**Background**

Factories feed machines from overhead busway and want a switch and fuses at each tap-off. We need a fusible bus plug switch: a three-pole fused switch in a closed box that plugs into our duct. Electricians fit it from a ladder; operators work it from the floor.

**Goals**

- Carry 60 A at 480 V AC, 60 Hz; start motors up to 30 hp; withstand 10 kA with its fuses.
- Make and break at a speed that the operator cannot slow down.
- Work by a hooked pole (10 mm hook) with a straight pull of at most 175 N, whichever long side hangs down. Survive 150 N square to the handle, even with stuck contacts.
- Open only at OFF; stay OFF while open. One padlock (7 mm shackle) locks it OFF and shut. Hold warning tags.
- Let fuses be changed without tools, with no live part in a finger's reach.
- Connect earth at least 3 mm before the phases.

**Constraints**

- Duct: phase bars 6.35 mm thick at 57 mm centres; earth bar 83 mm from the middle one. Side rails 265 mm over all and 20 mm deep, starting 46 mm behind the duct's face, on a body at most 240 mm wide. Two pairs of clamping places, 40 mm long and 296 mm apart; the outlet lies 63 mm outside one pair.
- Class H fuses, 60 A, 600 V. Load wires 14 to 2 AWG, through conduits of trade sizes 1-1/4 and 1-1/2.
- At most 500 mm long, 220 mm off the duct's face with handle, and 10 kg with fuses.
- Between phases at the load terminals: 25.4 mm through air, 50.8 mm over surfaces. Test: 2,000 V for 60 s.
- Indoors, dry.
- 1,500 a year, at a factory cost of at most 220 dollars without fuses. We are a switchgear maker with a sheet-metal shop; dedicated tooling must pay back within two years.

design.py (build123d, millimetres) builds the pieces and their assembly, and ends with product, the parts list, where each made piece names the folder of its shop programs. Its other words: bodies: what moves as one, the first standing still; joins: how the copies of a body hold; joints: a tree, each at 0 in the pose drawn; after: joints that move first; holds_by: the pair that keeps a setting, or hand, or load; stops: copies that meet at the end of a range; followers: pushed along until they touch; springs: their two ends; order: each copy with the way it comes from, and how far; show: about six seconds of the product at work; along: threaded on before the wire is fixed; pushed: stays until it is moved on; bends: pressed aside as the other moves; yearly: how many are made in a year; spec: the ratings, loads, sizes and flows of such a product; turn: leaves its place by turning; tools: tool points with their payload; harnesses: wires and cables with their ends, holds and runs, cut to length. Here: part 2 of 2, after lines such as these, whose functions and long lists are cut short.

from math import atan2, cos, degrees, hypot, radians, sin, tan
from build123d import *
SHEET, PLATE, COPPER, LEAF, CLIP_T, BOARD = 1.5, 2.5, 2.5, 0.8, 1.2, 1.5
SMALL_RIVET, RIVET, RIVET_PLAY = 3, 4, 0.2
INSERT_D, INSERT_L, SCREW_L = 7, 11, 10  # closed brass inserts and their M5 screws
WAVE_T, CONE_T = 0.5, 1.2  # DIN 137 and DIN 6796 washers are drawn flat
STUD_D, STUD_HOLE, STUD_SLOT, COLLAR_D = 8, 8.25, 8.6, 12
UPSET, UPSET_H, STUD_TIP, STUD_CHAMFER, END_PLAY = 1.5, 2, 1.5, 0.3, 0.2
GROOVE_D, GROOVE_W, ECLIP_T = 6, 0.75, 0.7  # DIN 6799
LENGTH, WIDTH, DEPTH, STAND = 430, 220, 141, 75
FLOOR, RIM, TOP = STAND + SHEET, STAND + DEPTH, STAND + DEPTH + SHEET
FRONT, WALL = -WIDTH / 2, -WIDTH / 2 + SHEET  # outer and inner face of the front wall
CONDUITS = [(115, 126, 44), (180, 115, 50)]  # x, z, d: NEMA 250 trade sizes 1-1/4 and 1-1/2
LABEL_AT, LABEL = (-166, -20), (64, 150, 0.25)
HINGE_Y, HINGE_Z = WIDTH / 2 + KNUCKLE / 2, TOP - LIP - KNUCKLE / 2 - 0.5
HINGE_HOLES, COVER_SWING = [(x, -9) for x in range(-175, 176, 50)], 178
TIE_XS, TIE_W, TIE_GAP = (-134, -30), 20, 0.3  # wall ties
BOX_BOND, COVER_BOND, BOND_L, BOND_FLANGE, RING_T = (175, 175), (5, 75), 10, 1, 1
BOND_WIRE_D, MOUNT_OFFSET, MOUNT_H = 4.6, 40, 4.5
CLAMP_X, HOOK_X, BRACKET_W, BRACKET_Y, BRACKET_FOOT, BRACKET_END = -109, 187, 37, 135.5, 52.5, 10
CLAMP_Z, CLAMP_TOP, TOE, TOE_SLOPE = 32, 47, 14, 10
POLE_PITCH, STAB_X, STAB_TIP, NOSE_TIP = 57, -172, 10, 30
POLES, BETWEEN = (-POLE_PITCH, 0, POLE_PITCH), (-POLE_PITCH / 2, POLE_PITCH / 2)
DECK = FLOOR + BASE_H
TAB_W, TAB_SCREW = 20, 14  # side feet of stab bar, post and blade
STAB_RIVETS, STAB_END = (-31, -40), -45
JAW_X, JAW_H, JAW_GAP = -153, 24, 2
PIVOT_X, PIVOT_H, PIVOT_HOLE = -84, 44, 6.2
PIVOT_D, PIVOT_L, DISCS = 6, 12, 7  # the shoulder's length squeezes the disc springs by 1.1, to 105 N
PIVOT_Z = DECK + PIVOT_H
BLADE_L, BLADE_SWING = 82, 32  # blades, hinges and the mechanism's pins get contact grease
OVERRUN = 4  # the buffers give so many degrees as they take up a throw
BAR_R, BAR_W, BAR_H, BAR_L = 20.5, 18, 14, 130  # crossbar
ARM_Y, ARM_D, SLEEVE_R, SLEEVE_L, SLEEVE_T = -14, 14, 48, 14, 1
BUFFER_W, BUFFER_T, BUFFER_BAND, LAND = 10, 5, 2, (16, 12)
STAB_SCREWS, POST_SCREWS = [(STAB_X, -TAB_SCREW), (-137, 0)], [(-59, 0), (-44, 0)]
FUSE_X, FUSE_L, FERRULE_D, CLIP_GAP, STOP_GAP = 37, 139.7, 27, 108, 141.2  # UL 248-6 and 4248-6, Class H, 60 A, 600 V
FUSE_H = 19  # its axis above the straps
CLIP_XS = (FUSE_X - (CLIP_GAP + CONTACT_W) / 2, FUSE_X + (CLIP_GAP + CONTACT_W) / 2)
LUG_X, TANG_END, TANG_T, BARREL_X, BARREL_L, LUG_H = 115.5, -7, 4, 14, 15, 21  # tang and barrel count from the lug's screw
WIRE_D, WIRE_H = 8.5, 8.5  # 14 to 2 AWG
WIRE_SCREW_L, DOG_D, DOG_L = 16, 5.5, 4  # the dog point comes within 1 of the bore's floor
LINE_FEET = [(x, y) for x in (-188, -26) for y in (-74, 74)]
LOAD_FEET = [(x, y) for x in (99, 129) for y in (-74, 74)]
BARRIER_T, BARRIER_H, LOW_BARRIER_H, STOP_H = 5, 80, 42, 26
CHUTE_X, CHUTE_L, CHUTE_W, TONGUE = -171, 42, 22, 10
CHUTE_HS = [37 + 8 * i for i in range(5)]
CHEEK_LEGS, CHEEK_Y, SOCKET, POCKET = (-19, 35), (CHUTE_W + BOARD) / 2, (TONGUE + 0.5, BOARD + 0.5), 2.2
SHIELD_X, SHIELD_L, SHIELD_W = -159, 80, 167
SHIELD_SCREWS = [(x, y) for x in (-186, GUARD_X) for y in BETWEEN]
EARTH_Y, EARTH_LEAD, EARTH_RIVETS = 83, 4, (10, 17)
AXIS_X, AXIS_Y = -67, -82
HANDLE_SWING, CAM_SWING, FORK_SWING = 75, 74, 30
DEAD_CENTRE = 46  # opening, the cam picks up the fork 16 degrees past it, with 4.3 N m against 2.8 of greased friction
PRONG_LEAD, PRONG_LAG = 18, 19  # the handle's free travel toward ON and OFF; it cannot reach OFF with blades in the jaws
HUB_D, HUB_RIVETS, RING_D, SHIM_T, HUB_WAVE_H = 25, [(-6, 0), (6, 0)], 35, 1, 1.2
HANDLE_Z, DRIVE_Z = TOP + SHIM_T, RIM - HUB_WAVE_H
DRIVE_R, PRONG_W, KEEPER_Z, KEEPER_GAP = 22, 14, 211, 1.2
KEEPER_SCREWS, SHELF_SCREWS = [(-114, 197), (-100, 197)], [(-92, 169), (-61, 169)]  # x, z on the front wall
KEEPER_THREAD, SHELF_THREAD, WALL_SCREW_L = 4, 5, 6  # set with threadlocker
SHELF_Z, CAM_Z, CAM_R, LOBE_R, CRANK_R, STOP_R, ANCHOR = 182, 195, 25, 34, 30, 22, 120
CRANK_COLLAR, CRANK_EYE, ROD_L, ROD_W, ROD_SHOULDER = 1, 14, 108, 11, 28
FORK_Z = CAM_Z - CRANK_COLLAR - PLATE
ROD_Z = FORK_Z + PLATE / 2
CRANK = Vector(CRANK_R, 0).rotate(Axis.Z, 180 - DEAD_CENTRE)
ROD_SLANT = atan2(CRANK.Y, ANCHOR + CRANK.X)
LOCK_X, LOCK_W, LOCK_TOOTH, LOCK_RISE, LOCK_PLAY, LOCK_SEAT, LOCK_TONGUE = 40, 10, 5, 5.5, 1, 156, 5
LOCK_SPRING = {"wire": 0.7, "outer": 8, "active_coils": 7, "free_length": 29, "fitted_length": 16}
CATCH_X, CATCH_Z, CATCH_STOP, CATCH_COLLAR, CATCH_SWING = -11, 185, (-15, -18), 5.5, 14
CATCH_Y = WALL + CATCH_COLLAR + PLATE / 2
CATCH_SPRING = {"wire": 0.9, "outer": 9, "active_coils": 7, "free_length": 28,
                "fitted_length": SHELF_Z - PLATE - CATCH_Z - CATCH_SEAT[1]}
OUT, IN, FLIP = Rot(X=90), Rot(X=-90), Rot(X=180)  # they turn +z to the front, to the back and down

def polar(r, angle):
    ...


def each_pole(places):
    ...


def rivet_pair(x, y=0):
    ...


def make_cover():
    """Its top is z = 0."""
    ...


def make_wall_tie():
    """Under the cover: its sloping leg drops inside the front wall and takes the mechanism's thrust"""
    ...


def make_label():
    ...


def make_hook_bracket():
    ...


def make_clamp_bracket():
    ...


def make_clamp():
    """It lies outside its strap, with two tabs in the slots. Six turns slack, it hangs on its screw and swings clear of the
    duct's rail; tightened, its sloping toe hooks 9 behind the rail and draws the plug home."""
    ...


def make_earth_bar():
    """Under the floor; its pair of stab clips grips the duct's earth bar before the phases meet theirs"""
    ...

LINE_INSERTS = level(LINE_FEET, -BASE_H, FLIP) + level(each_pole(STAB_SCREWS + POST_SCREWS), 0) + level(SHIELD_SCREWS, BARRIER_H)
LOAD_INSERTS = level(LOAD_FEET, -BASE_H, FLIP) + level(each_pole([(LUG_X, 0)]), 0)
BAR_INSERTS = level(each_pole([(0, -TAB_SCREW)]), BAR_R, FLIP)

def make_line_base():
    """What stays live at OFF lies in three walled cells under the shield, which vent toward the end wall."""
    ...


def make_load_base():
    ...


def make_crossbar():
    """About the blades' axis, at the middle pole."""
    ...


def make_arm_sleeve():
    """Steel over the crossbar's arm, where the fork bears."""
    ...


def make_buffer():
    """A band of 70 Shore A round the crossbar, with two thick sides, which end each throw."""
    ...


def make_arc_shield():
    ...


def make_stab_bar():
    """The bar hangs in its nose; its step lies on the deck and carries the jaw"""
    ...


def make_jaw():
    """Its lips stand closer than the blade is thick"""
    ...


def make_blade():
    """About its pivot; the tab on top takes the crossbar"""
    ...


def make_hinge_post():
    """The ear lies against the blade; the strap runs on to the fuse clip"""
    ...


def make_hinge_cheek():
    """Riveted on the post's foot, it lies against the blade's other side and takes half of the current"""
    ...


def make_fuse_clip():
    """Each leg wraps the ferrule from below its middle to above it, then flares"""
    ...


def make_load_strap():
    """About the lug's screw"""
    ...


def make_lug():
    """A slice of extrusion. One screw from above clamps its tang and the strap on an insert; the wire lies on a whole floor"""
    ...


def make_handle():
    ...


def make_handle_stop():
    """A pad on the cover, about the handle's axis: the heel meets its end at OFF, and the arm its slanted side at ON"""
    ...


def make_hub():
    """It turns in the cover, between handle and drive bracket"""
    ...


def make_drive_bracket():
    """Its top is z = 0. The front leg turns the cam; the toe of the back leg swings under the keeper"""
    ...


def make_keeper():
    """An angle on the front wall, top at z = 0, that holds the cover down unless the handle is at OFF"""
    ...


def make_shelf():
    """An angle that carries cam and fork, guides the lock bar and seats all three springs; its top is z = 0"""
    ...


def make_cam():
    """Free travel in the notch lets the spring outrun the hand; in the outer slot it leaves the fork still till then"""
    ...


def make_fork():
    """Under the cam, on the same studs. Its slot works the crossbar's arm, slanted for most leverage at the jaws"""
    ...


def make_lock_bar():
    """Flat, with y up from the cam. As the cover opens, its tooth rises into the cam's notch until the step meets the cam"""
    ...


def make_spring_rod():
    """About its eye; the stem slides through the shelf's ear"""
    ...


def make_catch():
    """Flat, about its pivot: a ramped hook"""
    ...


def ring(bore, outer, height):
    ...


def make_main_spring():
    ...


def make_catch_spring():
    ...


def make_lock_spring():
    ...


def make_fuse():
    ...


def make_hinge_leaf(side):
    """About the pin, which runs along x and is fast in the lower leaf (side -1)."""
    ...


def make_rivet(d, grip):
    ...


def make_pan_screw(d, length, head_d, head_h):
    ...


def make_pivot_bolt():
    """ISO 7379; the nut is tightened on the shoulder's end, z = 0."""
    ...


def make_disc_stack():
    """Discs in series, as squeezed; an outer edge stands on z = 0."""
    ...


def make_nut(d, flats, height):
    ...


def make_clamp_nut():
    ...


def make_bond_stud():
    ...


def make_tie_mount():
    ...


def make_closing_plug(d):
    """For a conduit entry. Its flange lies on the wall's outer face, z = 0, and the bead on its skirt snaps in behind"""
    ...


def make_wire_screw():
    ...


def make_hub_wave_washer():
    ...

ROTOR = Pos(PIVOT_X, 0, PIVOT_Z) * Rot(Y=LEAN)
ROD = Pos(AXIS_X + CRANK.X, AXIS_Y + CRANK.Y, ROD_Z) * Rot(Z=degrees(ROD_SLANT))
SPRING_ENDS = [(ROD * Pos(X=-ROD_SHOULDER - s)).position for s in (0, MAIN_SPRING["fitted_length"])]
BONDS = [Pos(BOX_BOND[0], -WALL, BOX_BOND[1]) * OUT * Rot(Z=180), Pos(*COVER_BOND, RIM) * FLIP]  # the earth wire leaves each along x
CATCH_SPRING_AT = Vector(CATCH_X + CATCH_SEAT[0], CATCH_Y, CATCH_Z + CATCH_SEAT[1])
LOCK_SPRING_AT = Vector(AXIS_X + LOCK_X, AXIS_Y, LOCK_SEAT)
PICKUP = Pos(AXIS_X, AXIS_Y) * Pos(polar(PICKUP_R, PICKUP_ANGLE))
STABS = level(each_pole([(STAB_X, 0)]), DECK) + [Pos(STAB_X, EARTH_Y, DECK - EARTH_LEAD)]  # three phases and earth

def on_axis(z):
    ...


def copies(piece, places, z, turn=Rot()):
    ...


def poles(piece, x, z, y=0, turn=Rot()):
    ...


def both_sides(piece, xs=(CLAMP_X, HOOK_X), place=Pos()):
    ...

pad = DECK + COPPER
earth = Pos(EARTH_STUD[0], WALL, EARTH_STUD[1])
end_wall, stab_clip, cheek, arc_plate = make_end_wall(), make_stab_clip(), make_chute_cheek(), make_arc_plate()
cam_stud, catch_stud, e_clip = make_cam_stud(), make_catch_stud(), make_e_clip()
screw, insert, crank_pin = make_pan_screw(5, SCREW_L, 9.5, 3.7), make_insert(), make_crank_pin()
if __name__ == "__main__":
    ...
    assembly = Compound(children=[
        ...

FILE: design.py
        *both_sides(make_hook_bracket(), [HOOK_X]),  # Hook bracket
        *both_sides(make_clamp_bracket(), [CLAMP_X]),  # Clamp bracket
        *both_sides(make_clamp()),  # Clamp
        *both_sides(make_clamp_nut(), place=Pos(0, PLATE, CLAMP_Z) * IN),  # Clamp nut
        *both_sides(ring(6.4, 12, WAVE_T), place=Pos(0, -PLATE, CLAMP_Z) * OUT),  # Clamp spring washer
        *both_sides(make_pan_screw(6, 16, 12, 4.6), place=Pos(0, -PLATE - WAVE_T, CLAMP_Z) * OUT),  # Clamp screw
        Pos(STAB_X, EARTH_Y, STAND) * make_earth_bar(),  # Earth bar-1
        *copies(make_rivet(SMALL_RIVET, SHEET + COPPER), [(STAB_X, EARTH_Y + y) for y in EARTH_RIVETS], FLOOR),  # Earth rivet
        earth * Pos(Y=-SHEET) * OUT * make_pan_screw(5, 16, 9.5, 3.7),  # Earth stud-1
        *[earth * Pos(Y=y) * IN * make_nut(5, 8, 4.7) for y in (0, 5.7 + WAVE_T)],  # Earth nut
        earth * Pos(Y=4.7) * IN * ring(5.3, 10, 1),  # Earth washer-1
        earth * Pos(Y=5.7) * IN * ring(5.3, 10, WAVE_T),  # Earth spring washer-1
        *[at * make_bond_stud() for at in BONDS],  # Bond stud
        *[at * Pos(Z=BOND_FLANGE + RING_T) * make_nut(5, 8, 6.2) for at in BONDS],  # Bond nut
        *[at * Pos(X=MOUNT_OFFSET) * make_tie_mount() for at in BONDS],  # Tie mount
        Pos(CONDUITS[0][0], FRONT, CONDUITS[0][1]) * OUT * make_closing_plug(CONDUITS[0][2]),  # Small closing plug-1
        Pos(CONDUITS[1][0], FRONT, CONDUITS[1][1]) * OUT * make_closing_plug(CONDUITS[1][2]),  # Large closing plug-1
        Pos(Z=DECK) * make_line_base(),  # Line base-1
        Pos(Z=DECK) * make_load_base(),  # Load base-1
        *[Pos(Z=DECK) * at * insert for at in LINE_INSERTS + LOAD_INSERTS],  # Insert
        *[ROTOR * at * insert for at in BAR_INSERTS],  # Insert
        *copies(screw, LINE_FEET + LOAD_FEET, STAND, FLIP),  # Base screw
        *poles(make_stab_bar(), STAB_X, DECK),  # Stab bar
        *[at * Rot(Z=a) * stab_clip for at in STABS for a in (0, 180)],  # Stab clip
        *[at * Pos(0, -COPPER / 2 - CLIP_T, z) * OUT * make_rivet(SMALL_RIVET, COPPER + 2 * CLIP_T)
          for at in STABS for z in STAB_RIVETS],  # Stab rivet
        *poles(make_jaw(), JAW_X, pad),  # Jaw
        *copies(make_rivet(SMALL_RIVET, COPPER + LEAF), each_pole(rivet_pair(JAW_X)), pad + LEAF),  # Jaw rivet
        *poles(make_hinge_post(), PIVOT_X, DECK),  # Hinge post
        *poles(make_hinge_cheek(), PIVOT_X, pad),  # Hinge cheek
        *copies(make_rivet(SMALL_RIVET, 2 * COPPER), each_pole(rivet_pair(PIVOT_X, -TAB_SCREW)), pad + COPPER),  # Cheek rivet
        *[ROTOR * blade for blade in poles(make_blade(), 0, 0)],  # Blade
        ROTOR * make_crossbar(),  # Crossbar-1
        ROTOR * Pos(0, ARM_Y, SLEEVE_R) * make_arm_sleeve(),  # Arm sleeve-1
        *[ROTOR * Pos(0, y, BAR_R + (BAR_H - BUFFER_BAND) / 2) * OUT * make_buffer() for y in BETWEEN],  # Buffer
        *[ROTOR * washer for washer in poles(ring(5.3, 10, WAVE_T), 0, BAR_R - COPPER, -TAB_SCREW, FLIP)],  # Blade spring washer
        *[ROTOR * copy for copy in poles(screw, 0, BAR_R - COPPER - WAVE_T, -TAB_SCREW, FLIP)],  # Blade screw
        *poles(make_pivot_bolt(), PIVOT_X, PIVOT_Z, 1.5 * COPPER, OUT),  # Pivot bolt
        *poles(make_disc_stack(), PIVOT_X, PIVOT_Z, -1.5 * COPPER, OUT),  # Pivot spring washer
        *poles(ring(5.3, 10, 1), PIVOT_X, PIVOT_Z, 1.5 * COPPER, IN),  # Pivot washer
        *poles(make_nut(5, 8, 6.2), PIVOT_X, PIVOT_Z, 1.5 * COPPER + 1, IN),  # Pivot nut
        *copies(make_fuse_clip(), [(x, y) for x in CLIP_XS for y in POLES], pad),  # Fuse clip
        *copies(make_rivet(SMALL_RIVET, COPPER + CLIP_T), [p for x in CLIP_XS for p in each_pole(rivet_pair(x))], pad + CLIP_T),  # Clip rivet
        *poles(make_fuse(), FUSE_X, pad + FUSE_H),  # Fuse
        *poles(make_load_strap(), LUG_X, DECK),  # Load strap
        *copies(screw, each_pole(STAB_SCREWS) + each_pole(POST_SCREWS), pad),  # Strap screw
        *poles(make_lug(), LUG_X, pad),  # Lug
        *poles(make_pan_screw(5, 16, 9.5, 3.7), LUG_X, pad + TANG_T + CONE_T),  # Lug screw
        *poles(ring(5.3, 11, CONE_T), LUG_X, pad + TANG_T),  # Lug spring washer
        *poles(make_wire_screw(), LUG_X + BARREL_X, pad + WIRE_H + WIRE_SCREW_L),  # Wire screw
        *copies(cheek, each_pole([(CHUTE_X, -CHEEK_Y), (CHUTE_X, CHEEK_Y)]), DECK, OUT),  # Chute cheek
        *[Pos(CHUTE_X, y, DECK + h) * arc_plate for y in POLES for h in CHUTE_HS],  # Arc plate
        Pos(SHIELD_X, 0, DECK + BARRIER_H) * make_arc_shield(),  # Arc shield-1
        *copies(screw, SHIELD_SCREWS, DECK + BARRIER_H + BOARD),  # Shield screw
        on_axis(SHELF_Z) * make_shelf(),  # Shelf-1
        on_axis(KEEPER_Z) * make_keeper(),  # Keeper-1
        *[Pos(x, FRONT, z) * OUT * make_pan_screw(SHELF_THREAD, WALL_SCREW_L, 9.5, 3.7) for x, z in SHELF_SCREWS],  # Shelf screw
        *[Pos(x, FRONT, z) * OUT * make_pan_screw(KEEPER_THREAD, WALL_SCREW_L, 8, 3.1) for x, z in KEEPER_SCREWS],  # Keeper screw
        *[on_axis(SHELF_Z) * Pos(Y=y) * cam_stud for y in (0, STOP_R)],  # Cam stud
        on_axis(FORK_Z) * make_fork(),  # Fork-1
        *[on_axis(FORK_Z + PLATE) * Pos(Y=y) * ring(STUD_D, 14, CRANK_COLLAR) for y in (0, STOP_R)],  # Cam shim
        on_axis(CAM_Z) * make_cam(),  # Cam-1
        on_axis(CAM_Z) * Pos(CRANK) * FLIP * crank_pin,  # Crank pin-1
        PICKUP * Pos(Z=FORK_Z + PLATE) * crank_pin,  # Crank pin-2
        on_axis(CAM_Z) * Pos(X=LOCK_X) * OUT * make_lock_bar(),  # Lock bar-1
        Pos(LOCK_SPRING_AT) * make_lock_spring(),  # Lock spring-1
        ROD * make_spring_rod(),  # Spring rod-1
        ROD * Pos(X=-ROD_SHOULDER) * Rot(Y=-90) * Rot(Z=90) * make_main_spring(),  # Main spring-1
        *[Pos(CATCH_X + x, WALL, CATCH_Z + z) * IN * catch_stud for x, z in ((0, 0), CATCH_STOP)],  # Catch stud
        Pos(CATCH_X, CATCH_Y, CATCH_Z) * OUT * make_catch(),  # Catch-1
        Pos(CATCH_SPRING_AT) * make_catch_spring(),  # Catch spring-1
        *[on_axis(CAM_Z + PLATE + END_PLAY) * Pos(Y=y) * e_clip for y in (0, STOP_R)],  # E-clip
        ROD * Pos(Z=-PLATE / 2 - END_PLAY) * FLIP * e_clip,  # E-clip
        *[Pos(CATCH_X + x, CATCH_Y + PLATE / 2 + END_PLAY, CATCH_Z + z) * IN * e_clip for x, z in ((0, 0), CATCH_STOP)],  # E-clip
        PICKUP * Pos(Z=CAM_Z + PLATE + END_PLAY) * e_clip,  # E-clip
        Pos(Z=TOP) * make_cover(),  # Cover-1
        Pos(*LABEL_AT, TOP) * make_label(),  # Label-1
        *copies(make_wall_tie(), [(x, WALL + TIE_GAP) for x in TIE_XS], RIM),  # Wall tie
        Pos(0, HINGE_Y, HINGE_Z) * make_hinge_leaf(-1),  # Hinge fixed leaf-1
        Pos(0, HINGE_Y, HINGE_Z) * make_hinge_leaf(1),  # Hinge moving leaf-1
        *[Pos(x, -WALL, HINGE_Z + z) * OUT * make_rivet(SMALL_RIVET, 2 * SHEET) for x, z in HINGE_HOLES],  # Hinge rivet
        on_axis(TOP) * make_handle_stop(),  # Handle stop-1
        on_axis(HANDLE_Z) * make_handle(),  # Handle-1
        on_axis(TOP) * ring(HUB_D, RING_D, SHIM_T),  # Hub shim-1
        on_axis(DRIVE_Z) * make_hub(),  # Hub-1
        on_axis(DRIVE_Z) * make_hub_wave_washer(),  # Hub wave washer-1
        on_axis(DRIVE_Z) * make_drive_bracket(),  # Drive bracket-1
        *[on_axis(HANDLE_Z + PLATE) * Pos(*at) * make_rivet(RIVET, HANDLE_Z - DRIVE_Z + 2 * PLATE) for at in HUB_RIVETS],  # Hub rivet
    ])


# ---- Product
def made(material, finish, *pieces, **more):
    return {name: {"folder": name.lower().replace(" ", "_"), "material": material, "finish": finish, **more} for name in pieces}


def bought(size, *pieces, **more):
    return {name: {"bought": size, **more} for name in pieces}


def some(name, last, first=1):
    return [f"{name}-{n}" for n in range(first, last + 1)]


def batch(name, n, size=2):
    """The n-th set of copies of a piece."""
    return some(name, n * size, (n - 1) * size + 1)


def put(what, way=None, travel=30):
    return {"put": [what] if isinstance(what, str) else what, **({"from": way, "travel": travel} if way else {})}


def moulded(copy, way):
    """The inserts stand in the mould, and the resin flows round them."""
    return put(MOULDED_IN[copy]), put(copy, way)


def group(name, *steps):
    return {"group": name, "steps": list(steps)}


ABOVE, BELOW, AHEAD, BEHIND, LEFT, RIGHT = [0, 0, 1], [0, 0, -1], [0, -1, 0], [0, 1, 0], [-1, 0, 0], [1, 0, 0]
PHASES, PAINT = (1, 2, 3), "#7d8786 paint"
CAM_STOPS, FORK_STOPS, BLADE_STOPS = ([-OVERRUN, swing + OVERRUN] for swing in (CAM_SWING, FORK_SWING, BLADE_SWING))
SNAP_ON, SNAP_OFF = DEAD_CENTRE + PRONG_LEAD + 5, DEAD_CENTRE - PRONG_LAG - 3  # handle angles at which the main spring takes the cam over
LINE_END, LOAD_END = len(LINE_INSERTS), len(LINE_INSERTS + LOAD_INSERTS)
MOULDED_IN = {"Line base-1": some("Insert", LINE_END), "Load base-1": some("Insert", LOAD_END, LINE_END + 1),
              "Crossbar-1": some("Insert", LOAD_END + len(BAR_INSERTS), LOAD_END + 1)}
STRAPS = some("Clamp bracket", 2) + some("Hook bracket", 2)

product = {
    "name": "Fusible bus plug, 60 A, 480 V, three poles",
    "yearly": 1500,
    "pieces": {
        **made("steel DC01", PAINT, "Box", "End wall", "Cover", "Wall tie"),
        **made("structural steel S355", PAINT, "Hook bracket", "Clamp bracket", "Clamp", "Handle stop"),
        **made("structural steel S355", "zinc steel", "Cam", "Fork", "Spring rod"),
        **made("mild steel S235", "zinc steel", "Arm sleeve"),
        **made("structural steel S355", "blackened steel", "Catch"),  # zinc plate with a black passivation
        **made("steel C45", "zinc steel", "Drive bracket", "Keeper", "Shelf", "Lock bar"),  # these and the handle are hardened once cut and bent
        **made("steel C45", "blackened steel", "Handle"),  # zinc plate with a black passivation
        **made("free-cutting steel 11SMnPb30", "zinc steel", "Hub"),
        **made("cold-heading steel C10C", "zinc steel", "Cam stud", "Crank pin", "Catch stud", set=True),
        **made("spring steel", "blackened steel", "Main spring", "Catch spring", "Lock spring"),
        **made("bakelite", "black plastic", "Line base", "Load base"),
        **made("BMC", "black plastic", "Crossbar"),
        **made("rubber PU", "black rubber", "Buffer"),
        **made("GPO-3 laminate", "#9a3324 plastic", "Chute cheek", "Arc shield"),
        **made("steel DC01", "zinc steel", "Arc plate", set=True),
        **made("copper ETP", "silver", "Stab bar", "Earth bar", "Blade", "Hinge post", "Hinge cheek", "Load strap"),
        **made("phosphor bronze", "silver", "Jaw", flexible=True),
        **made("phosphor bronze", "#3a3835 metal", "Stab clip"),  # a spring, drawn at rest; silver plate that darkens in air
        **made("phosphor bronze", "silver", "Fuse clip"),
        **made("aluminium 6061-T6", "tin", "Lug"),
        **made("polyester film", "#d9d2b8 plastic", "Label"),
        **bought("cartridge fuse, Class H, 60 A, 600 V, 27 x 139.7", "Fuse", material="vulcanised fibre", finish="#c9b48a plastic", grams=120),
        **bought("continuous hinge 32 x 1.5, pin 3, plain steel, cut to 400 and drilled", "Hinge fixed leaf", "Hinge moving leaf",
                 material="mild steel S235", finish=PAINT, grams=108),
        **bought("weld stud M5 x 10, ISO 13918 PT, steel 4.8, copper plated", "Bond stud", material="mild steel S235",
                 finish="copper plated steel", grams=1.4, threads=[{"male": True, "d": 5, "pitch": 0.8, "from": [0, 0, 2], "to": [0, 0, BOND_L]}]),
        **bought("self-adhesive cable tie mount 19 x 19", "Tie mount", material="PA6", finish="white plastic", grams=0.8),
        **bought("snap-in closing plug, steel, for conduit trade size 1-1/4", "Small closing plug",
                 material="mild steel S235", finish="zinc steel", grams=21),
        **bought("snap-in closing plug, steel, for conduit trade size 1-1/2", "Large closing plug",
                 material="mild steel S235", finish="zinc steel", grams=26),
        **bought("wave spring washer 25 x 35 x 0.4, for 25 mm shaft, 60 N", "Hub wave washer",
                 material="spring steel", finish="bright steel", grams=1.4, flexible=True),
        **bought("shim ring 25 x 35 x 1, steel, DIN 988", "Hub shim", material="steel", finish="bright steel", grams=3.7),
        **bought("shim ring 8 x 14 x 1, steel, DIN 988", "Cam shim", material="steel", finish="bright steel", grams=0.8),
        **bought("knurled moulding insert M5, closed, 7 x 11", "Insert", material="brass C360", finish="brass", grams=2.2,
                 threads=[{"male": False, "d": 5, "pitch": 0.8, "from": [0, 0, 0], "to": [0, 0, -SCREW_L]}]),
        **bought("shoulder screw 6 x 12, M5, ISO 7379, 12.9", "Pivot bolt", material="alloy steel 12.9", finish="blackened steel", grams=6.3,
                 threads=[{"male": True, "d": 5, "pitch": 0.8, "from": [0, 0, -2.4], "to": [0, 0, -9.5]}]),
        **bought(f"stack of {DISCS} disc springs DIN 2093 C, 12.5 x 6.2 x 0.35, in series", "Pivot spring washer",
                 material="spring steel 51CrV4", finish="blackened steel", grams=1.8, flexible=True),
        **bought("conical spring washer 5.3 x 11 x 1.2, DIN 6796", "Lug spring washer", material="spring steel", finish="zinc steel", grams=0.7),
        **bought(f"dog point set screw M8 x {WIRE_SCREW_L}, ISO 4028", "Wire screw", material="steel", finish="zinc steel", grams=4.4,
                 threads=[{"male": True, "d": 8, "pitch": 1.25, "from": [0, 0, 0], "to": [0, 0, DOG_L - WIRE_SCREW_L]}]),
        **bought(f"ISO7045 M5x{SCREW_L}", "Base screw", "Blade screw", "Strap screw", "Shield screw"),
        **bought(f"ISO7045 M{SHELF_THREAD}x{WALL_SCREW_L}", "Shelf screw"),
        **bought(f"ISO7045 M{KEEPER_THREAD}x{WALL_SCREW_L}", "Keeper screw"),
        **bought("ISO7045 M6x16", "Clamp screw"),
        **bought("CLINCH M6", "Clamp nut"),
        **bought("DIN137 M6", "Clamp spring washer"),
        **bought("ISO7040 M5", "Bond nut", "Pivot nut"),
        **bought("ISO7045 M5x16", "Earth stud", "Lug screw"),
        **bought("ISO4032 M5", "Earth nut"),
        **bought("ISO7089 M5", "Earth washer", "Pivot washer"),
        **bought("DIN137 M5", "Blade spring washer", "Earth spring washer"),
        **bought(f"DIN6799 {GROOVE_D}", "E-clip"),
        **bought(f"RIVET {SMALL_RIVET}x{SHEET + COPPER:g}", "Earth rivet", finish="copper"),  # these five are solid copper
        **bought(f"RIVET {SMALL_RIVET}x{2 * COPPER:g}", "Cheek rivet", finish="copper"),
        **bought(f"RIVET {SMALL_RIVET}x{COPPER + 2 * CLIP_T:g}", "Stab rivet", finish="copper"),
        **bought(f"RIVET {SMALL_RIVET}x{COPPER + LEAF:g}", "Jaw rivet", finish="copper"),
        **bought(f"RIVET {SMALL_RIVET}x{COPPER + CLIP_T:g}", "Clip rivet", finish="copper"),
        **bought(f"RIVET {SMALL_RIVET}x{2 * SHEET:g}", "Hinge rivet"),
        **bought(f"RIVET {RIVET}x{HANDLE_Z - DRIVE_Z + 2 * PLATE:g}", "Hub rivet"),
    },
    "bodies": {
        "frame": ["Box-1"],
        "cover": ["Cover-1", "Label-1", "Handle stop-1", "Hub shim-1", "Hub wave washer-1", "Hinge moving leaf-1", *some("Wall tie", 2),
                  "Bond stud-2", "Bond nut-2", "Tie mount-2"],
        "handle": ["Handle-1", "Hub-1", "Drive bracket-1", *some("Hub rivet", 2)],
        "cam": ["Cam-1", "Crank pin-1", "E-clip-3"],
        "rod": ["Spring rod-1"],
        "fork": ["Fork-1", "Crank pin-2", "E-clip-6"],
        "blades": ["Crossbar-1", "Arm sleeve-1", *MOULDED_IN["Crossbar-1"], *some("Buffer", 2),
                   *some("Blade", 3), *some("Blade spring washer", 3), *some("Blade screw", 3)],
        "lock": ["Lock bar-1"],
        "catch": ["Catch-1"],
    },
    "joins": [
        *[[copy, "Box-1", "weld"] for name in ("End wall", "Hook bracket", "Clamp bracket") for copy in some(name, 2)],  # spot welds
        *[[copy, "Cover-1", "weld"] for copy in ("Handle stop-1", "Hinge moving leaf-1", *some("Wall tie", 2))],  # spot welds
        ["Bond stud-1", "Box-1", "weld"], ["Bond stud-2", "Cover-1", "weld"],  # stud welds
        *[[f"Clamp nut-{n}", strap, "press"] for n, strap in enumerate(STRAPS, 1)],
        *[[moulding, copy, "overmould"] for moulding, inserts in MOULDED_IN.items() for copy in inserts],
        ["Arm sleeve-1", "Crossbar-1", "glue"],  # epoxy
        ["Label-1", "Cover-1", "glue"], ["Tie mount-1", "Box-1", "glue"], ["Tie mount-2", "Cover-1", "glue"],  # self-adhesive
        *[[copy, "Shelf-1", "stake"] for copy in some("Cam stud", 2)],
        *[[copy, "Box-1", "stake"] for copy in some("Catch stud", 2)],
        ["Crank pin-1", "Cam-1", "stake"], ["Crank pin-2", "Fork-1", "stake"],
        ["Small closing plug-1", "Box-1", "snap"], ["Large closing plug-1", "Box-1", "snap"],
        *[[plate, side, "stake"] for n in PHASES for plate in batch("Arc plate", n, len(CHUTE_HS)) for side in batch("Chute cheek", n)],
        *[[f"Fuse-{n}", f"Fuse clip-{n + end}", "snap"] for n in PHASES for end in (0, 3)],
    ],
    "joints": [
        {"name": "catch", "type": "hinge", "on": "frame", "moves": "catch", "at": [CATCH_X, CATCH_Y, CATCH_Z], "axis": BEHIND,
         "range": [0, CATCH_SWING]},
        {"name": "cover", "type": "hinge", "on": "frame", "moves": "cover", "at": [0, HINGE_Y, HINGE_Z], "axis": LEFT,
         "range": [0, COVER_SWING], "after": {"catch": CATCH_SWING}, "holds_by": "hand"},  # the keeper frees it only at OFF
        {"name": "handle", "type": "hinge", "on": "cover", "moves": "handle", "at": [AXIS_X, AXIS_Y, TOP], "axis": ABOVE,
         "range": [0, HANDLE_SWING], "holds_by": ["Hub wave washer-1", "Drive bracket-1"]},
        {"name": "cam", "type": "hinge", "on": "frame", "moves": "cam", "at": [AXIS_X, AXIS_Y, CAM_Z], "axis": ABOVE,
         "range": CAM_STOPS},
        {"name": "fork", "type": "hinge", "on": "frame", "moves": "fork", "at": [AXIS_X, AXIS_Y, FORK_Z], "axis": ABOVE,
         "range": FORK_STOPS},
        {"name": "lock", "type": "slide", "on": "frame", "moves": "lock", "at": LOCK_SPRING_AT, "axis": ABOVE,
         "range": [-LOCK_PLAY, LOCK_RISE]},
        {"name": "rod", "type": "hinge", "on": "cam", "moves": "rod", "at": ROD.position, "axis": ABOVE},
        {"name": "blades", "type": "hinge", "on": "frame", "moves": "blades", "at": ROTOR.position, "axis": AHEAD,
         "range": BLADE_STOPS, "holds_by": ["Hinge cheek-2", "Blade-2"]},  # while the cam is wound; at rest the main spring holds them
    ],
    "stops": [
        *[{"joint": "catch", "at": at, "between": ["Catch-1", "Catch stud-2"]} for at in (0, CATCH_SWING)],
        *[{"joint": "cam", "at": at, "between": ["Cam-1", "Cam stud-2"]} for at in CAM_STOPS],  # the stud only backs up the buffers
        *[{"joint": "fork", "at": at, "between": ["Fork-1", "Cam stud-2"]} for at in FORK_STOPS],
        *[{"joint": "blades", "at": at, "between": [copy, "Line base-1"]} for at in BLADE_STOPS for copy in some("Buffer", 2)],
        {"joint": "lock", "at": -LOCK_PLAY, "between": ["Lock bar-1", "Shelf-1"]},
        {"joint": "lock", "at": LOCK_RISE, "between": ["Lock bar-1", "Cam-1"]},
        *[{"joint": "handle", "at": at, "between": ["Handle-1", "Handle stop-1"]} for at in (0, HANDLE_SWING)],
        {"joint": "cover", "at": 0, "between": ["Cover-1", "Box-1"]},
        *[{"joint": "cover", "at": COVER_SWING, "between": ["Cover-1", copy]} for copy in some("Hinge rivet", len(HINGE_HOLES))],
    ],
    "followers": [
        {"joint": "cam", "between": ["Cam-1", "Drive bracket-1"], "pushed": True},  # past centre the main spring throws it to its stop
        {"joint": "rod", "between": ["Spring rod-1", "Shelf-1"], "pushed": True},  # it slides and rocks in the shelf's slot
        {"joint": "fork", "between": ["Crank pin-2", "Cam-1"], "pushed": True},
        {"joint": "blades", "between": ["Arm sleeve-1", "Fork-1"], "pushed": True},
        {"joint": "lock", "between": ["Lock bar-1", "Cover-1"], "toward": 1},
    ],
    "bends": [[f"Jaw-{n}", f"Blade-{n}"] for n in PHASES],
    "springs": [{"copy": "Main spring-1", "from": ["rod", SPRING_ENDS[0]], "to": ["frame", SPRING_ENDS[1]]},
                {"copy": "Catch spring-1", "from": ["catch", CATCH_SPRING_AT],
                 "to": ["frame", CATCH_SPRING_AT + (0, 0, CATCH_SPRING["fitted_length"])]},
                {"copy": "Lock spring-1", "from": ["frame", LOCK_SPRING_AT],
                 "to": ["lock", LOCK_SPRING_AT + (0, 0, LOCK_SPRING["fitted_length"])]}],
    "harnesses": [{
        "name": "Cover bond", "after": "Tie mount-1",
        "ends": {f"ring{n}": {"on": f"Bond stud-{n}", "by": "ring M5", "at": (at * Pos(Z=BOND_FLANGE)).position, "out": at.x_axis.direction,
                              "after": f"Tie mount-{n}"} for n, at in enumerate(BONDS, 1)},
        "holds": {f"tie{n}": {"tie": f"Tie mount-{n}", "at": (at * Pos(MOUNT_OFFSET, 0, MOUNT_H + BOND_WIRE_D / 2)).position, "along": RIGHT,
                              "after": f"Tie mount-{n}"} for n, at in enumerate(BONDS, 1)},
        "runs": [["ring1", 29, "tie1", 160, "tie2", 29, "ring2"]],
        "wires": [["PE", "ring1.1", "ring2.1", "AWG10 flex green-yellow"]],
    }],
    "order": [
        put("Box-1"), put("Bond stud-1", AHEAD), put("End wall-1", RIGHT), put("End wall-2", LEFT),
        put(STRAPS, BELOW), *[put(f"Clamp nut-{n}", BEHIND if n % 2 else AHEAD) for n in range(1, 5)],  # then the box is powder coated
        put(some("Catch stud", 2), BEHIND), put("Catch-1", BEHIND), put(some("E-clip", 5, 4), LEFT, 10),
        group("earth stab", put("Earth bar-1"), put("Stab clip-7", BEHIND), put("Stab clip-8", AHEAD), put(batch("Stab rivet", 4), AHEAD)),
        put("@earth stab", BELOW), put(some("Earth rivet", 2), ABOVE),
        put("Earth stud-1", AHEAD), put("Earth nut-1", BEHIND), put("Earth washer-1", BEHIND),
        put("Earth spring washer-1", BEHIND), put("Earth nut-2", BEHIND),
        *[group(f"stab {n}", put(f"Stab bar-{n}"), put(f"Jaw-{n}", ABOVE), put(batch("Jaw rivet", n), BELOW),
                put(f"Stab clip-{2 * n - 1}", BEHIND), put(f"Stab clip-{2 * n}", AHEAD), put(batch("Stab rivet", n), AHEAD)) for n in PHASES],
        *[group(f"post {n}", put(f"Hinge post-{n}"), put(f"Fuse clip-{n}", ABOVE), put(batch("Clip rivet", n), ABOVE),
                put(f"Hinge cheek-{n}", ABOVE), put(batch("Cheek rivet", n), ABOVE)) for n in PHASES],  # riveted on a dummy blade and pin
        *[group(f"terminal {n}", put(f"Load strap-{n}"), put(f"Fuse clip-{n + 3}", ABOVE), put(batch("Clip rivet", n + 3), ABOVE)) for n in PHASES],
        *[group(f"chute {n}", put(f"Chute cheek-{2 * n - 1}"), put(batch("Arc plate", n, len(CHUTE_HS)), BEHIND),
                put(f"Chute cheek-{2 * n}", BEHIND)) for n in PHASES],
        group("rotor", *moulded("Crossbar-1", ROTOR.z_axis.direction), put("Arm sleeve-1", ROTOR.z_axis.direction),
              put("Buffer-1", AHEAD, 60), put("Buffer-2", BEHIND),  # stretched over the bar's ends
              *[put(some(name, 3), -ROTOR.z_axis.direction) for name in ("Blade", "Blade spring washer", "Blade screw")],
              *[put(f"@post {n}", BELOW, 60) for n in PHASES], put(some("Pivot spring washer", 3), AHEAD, 10),
              put(some("Pivot bolt", 3), AHEAD, 24), put(some("Pivot washer", 3), BEHIND, 15), put(some("Pivot nut", 3), BEHIND, 15)),
        group("switch", *moulded("Line base-1", ABOVE), *[put(f"@stab {n}", ABOVE, 180) for n in PHASES],
              put(some("Strap screw", 6), ABOVE, 100), put("@rotor", ABOVE, 100), put(some("Strap screw", 12, 7), ABOVE, 100),
              *[put(f"@chute {n}", ABOVE, 100) for n in PHASES], put("Arc shield-1", ABOVE), put(some("Shield screw", 4), ABOVE)),
        group("fuse block", *moulded("Load base-1", ABOVE), *[put(f"@terminal {n}", ABOVE, 60) for n in PHASES],
              *[put(some(name, 3), ABOVE, 60) for name in ("Lug", "Lug spring washer", "Lug screw", "Wire screw")]),
        put("@switch", ABOVE, 240), put("@fuse block", ABOVE, 170), put(some("Base screw", 8), BELOW),
        group("crank", put("Cam-1"), put("Crank pin-1", BELOW), put("Spring rod-1", BELOW),
              put("E-clip-3", polar(-1, degrees(ROD_SLANT)), 10), put("Main spring-1", polar(-1, degrees(ROD_SLANT)), 90)),
        group("fork", put("Fork-1"), put("Crank pin-2", ABOVE)),
        group("mechanism", put("Shelf-1"), put(some("Cam stud", 2), ABOVE), put("Lock spring-1", BEHIND), put("Lock bar-1", ABOVE, 50),
              put("@fork", ABOVE), put(some("Cam shim", 2), ABOVE),
              {**put("@crank", (ROD * Rot(Y=-10)).x_axis.direction, 20),
               "turn": {"at": [AXIS_X - ANCHOR, AXIS_Y, ROD_Z], "axis": ROD.y_axis.direction, "angle": -10}},
              put([*some("E-clip", 2), "E-clip-6"], LEFT, 10)),  # a fixture squeezes the main spring until the cam is on its studs
        put("Catch spring-1", ABOVE, 60),
        put("@mechanism", ABOVE, 80), put(some("Shelf screw", 2), AHEAD), put("Keeper-1", ABOVE), put(some("Keeper screw", 2), AHEAD),
        put(some("Fuse", 3), ABOVE, 130), put("Tie mount-1", AHEAD), put("Bond nut-1", AHEAD),
        put(["Small closing plug-1", "Large closing plug-1"], AHEAD),
        *[put([f"{name}-{n}", f"{name}-{n + 2}"], way) for name in ("Clamp", "Clamp spring washer", "Clamp screw")
          for n, way in ((1, AHEAD), (2, BEHIND))],
        group("lid", put("Cover-1"), put("Handle stop-1", ABOVE), put([*some("Wall tie", 2), "Bond stud-2"], BELOW),
              put(["Hinge moving leaf-1", "Hinge fixed leaf-1"], BELOW),  # then the cover is powder coated
              put("Label-1", ABOVE), put("Tie mount-2", BELOW), put("Bond nut-2", BELOW),
              put("Hub-1", ABOVE), put("Hub shim-1", ABOVE), {"put": ["Handle-1"], "path": [AHEAD, [0, 0, 30]]},
              put("Hub wave washer-1", BELOW), put("Drive bracket-1", BELOW), put(some("Hub rivet", 2), ABOVE)),
        put("@lid", ABOVE, 60),  # its slot rides down the ramp of the sprung catch
        put(some("Hinge rivet", len(HINGE_HOLES)), BEHIND),
    ],
    "show": [
        {"move": {"handle": SNAP_ON}, "seconds": 0.9}, {"move": {"cam": CAM_SWING}, "seconds": 0.1},
        {"move": {"handle": HANDLE_SWING}, "seconds": 0.3}, {"move": {"handle": SNAP_OFF}, "seconds": 0.9},
        {"move": {"cam": 0, "handle": PRONG_LEAD - 1}, "seconds": 0.1}, {"move": {"handle": 0}, "seconds": 0.3},
        {"move": {"catch": CATCH_SWING}, "seconds": 0.4}, {"move": {"cover": 110}, "seconds": 1.6},
        {"move": {"cover": 0}, "seconds": 1.4}, {"move": {"catch": 0}, "seconds": 0.3},
    ],
    "spec": {
        "volts": 480, "amps": 60, "hz": 60, "ka": 10, "watts_lost": 25, "cooling": "AN",
        "ip": 20,  # only on the duct, with a conduit or closing plug in each hole: an open hole lets a finger reach live parts
        "grams": 8620,  # with fuses
        "mates": [["Fuse clip-1", "UL Class H clips, 60 A, 600 V"], ["Fuse clip-4", "UL Class H clips, 60 A, 600 V"],
                  ["Stab clip-1", "maker's busway outlet"], ["Stab clip-7", "maker's busway earth bar"],
                  ["Clamp bracket-1", "maker's busway housing"],
                  ["Hook bracket-1", "maker's busway housing"], ["Lug-1", "wire 14 to 2 AWG"],
                  ["Box-1", "conduit entries, trade sizes 1-1/4 and 1-1/2"]],
        "swap": {"pull": ABOVE, "grip": "Fuse-1", "release": "cover", "live": False, "tools": False},
        "work": [{"drive": "handle", "by": "arm", "out": "blades", "travel": BLADE_SWING, "newtons": 2000}],  # by way of the main spring
        "loads": [{"joint": "handle", "newtons": 150}],
    },
}
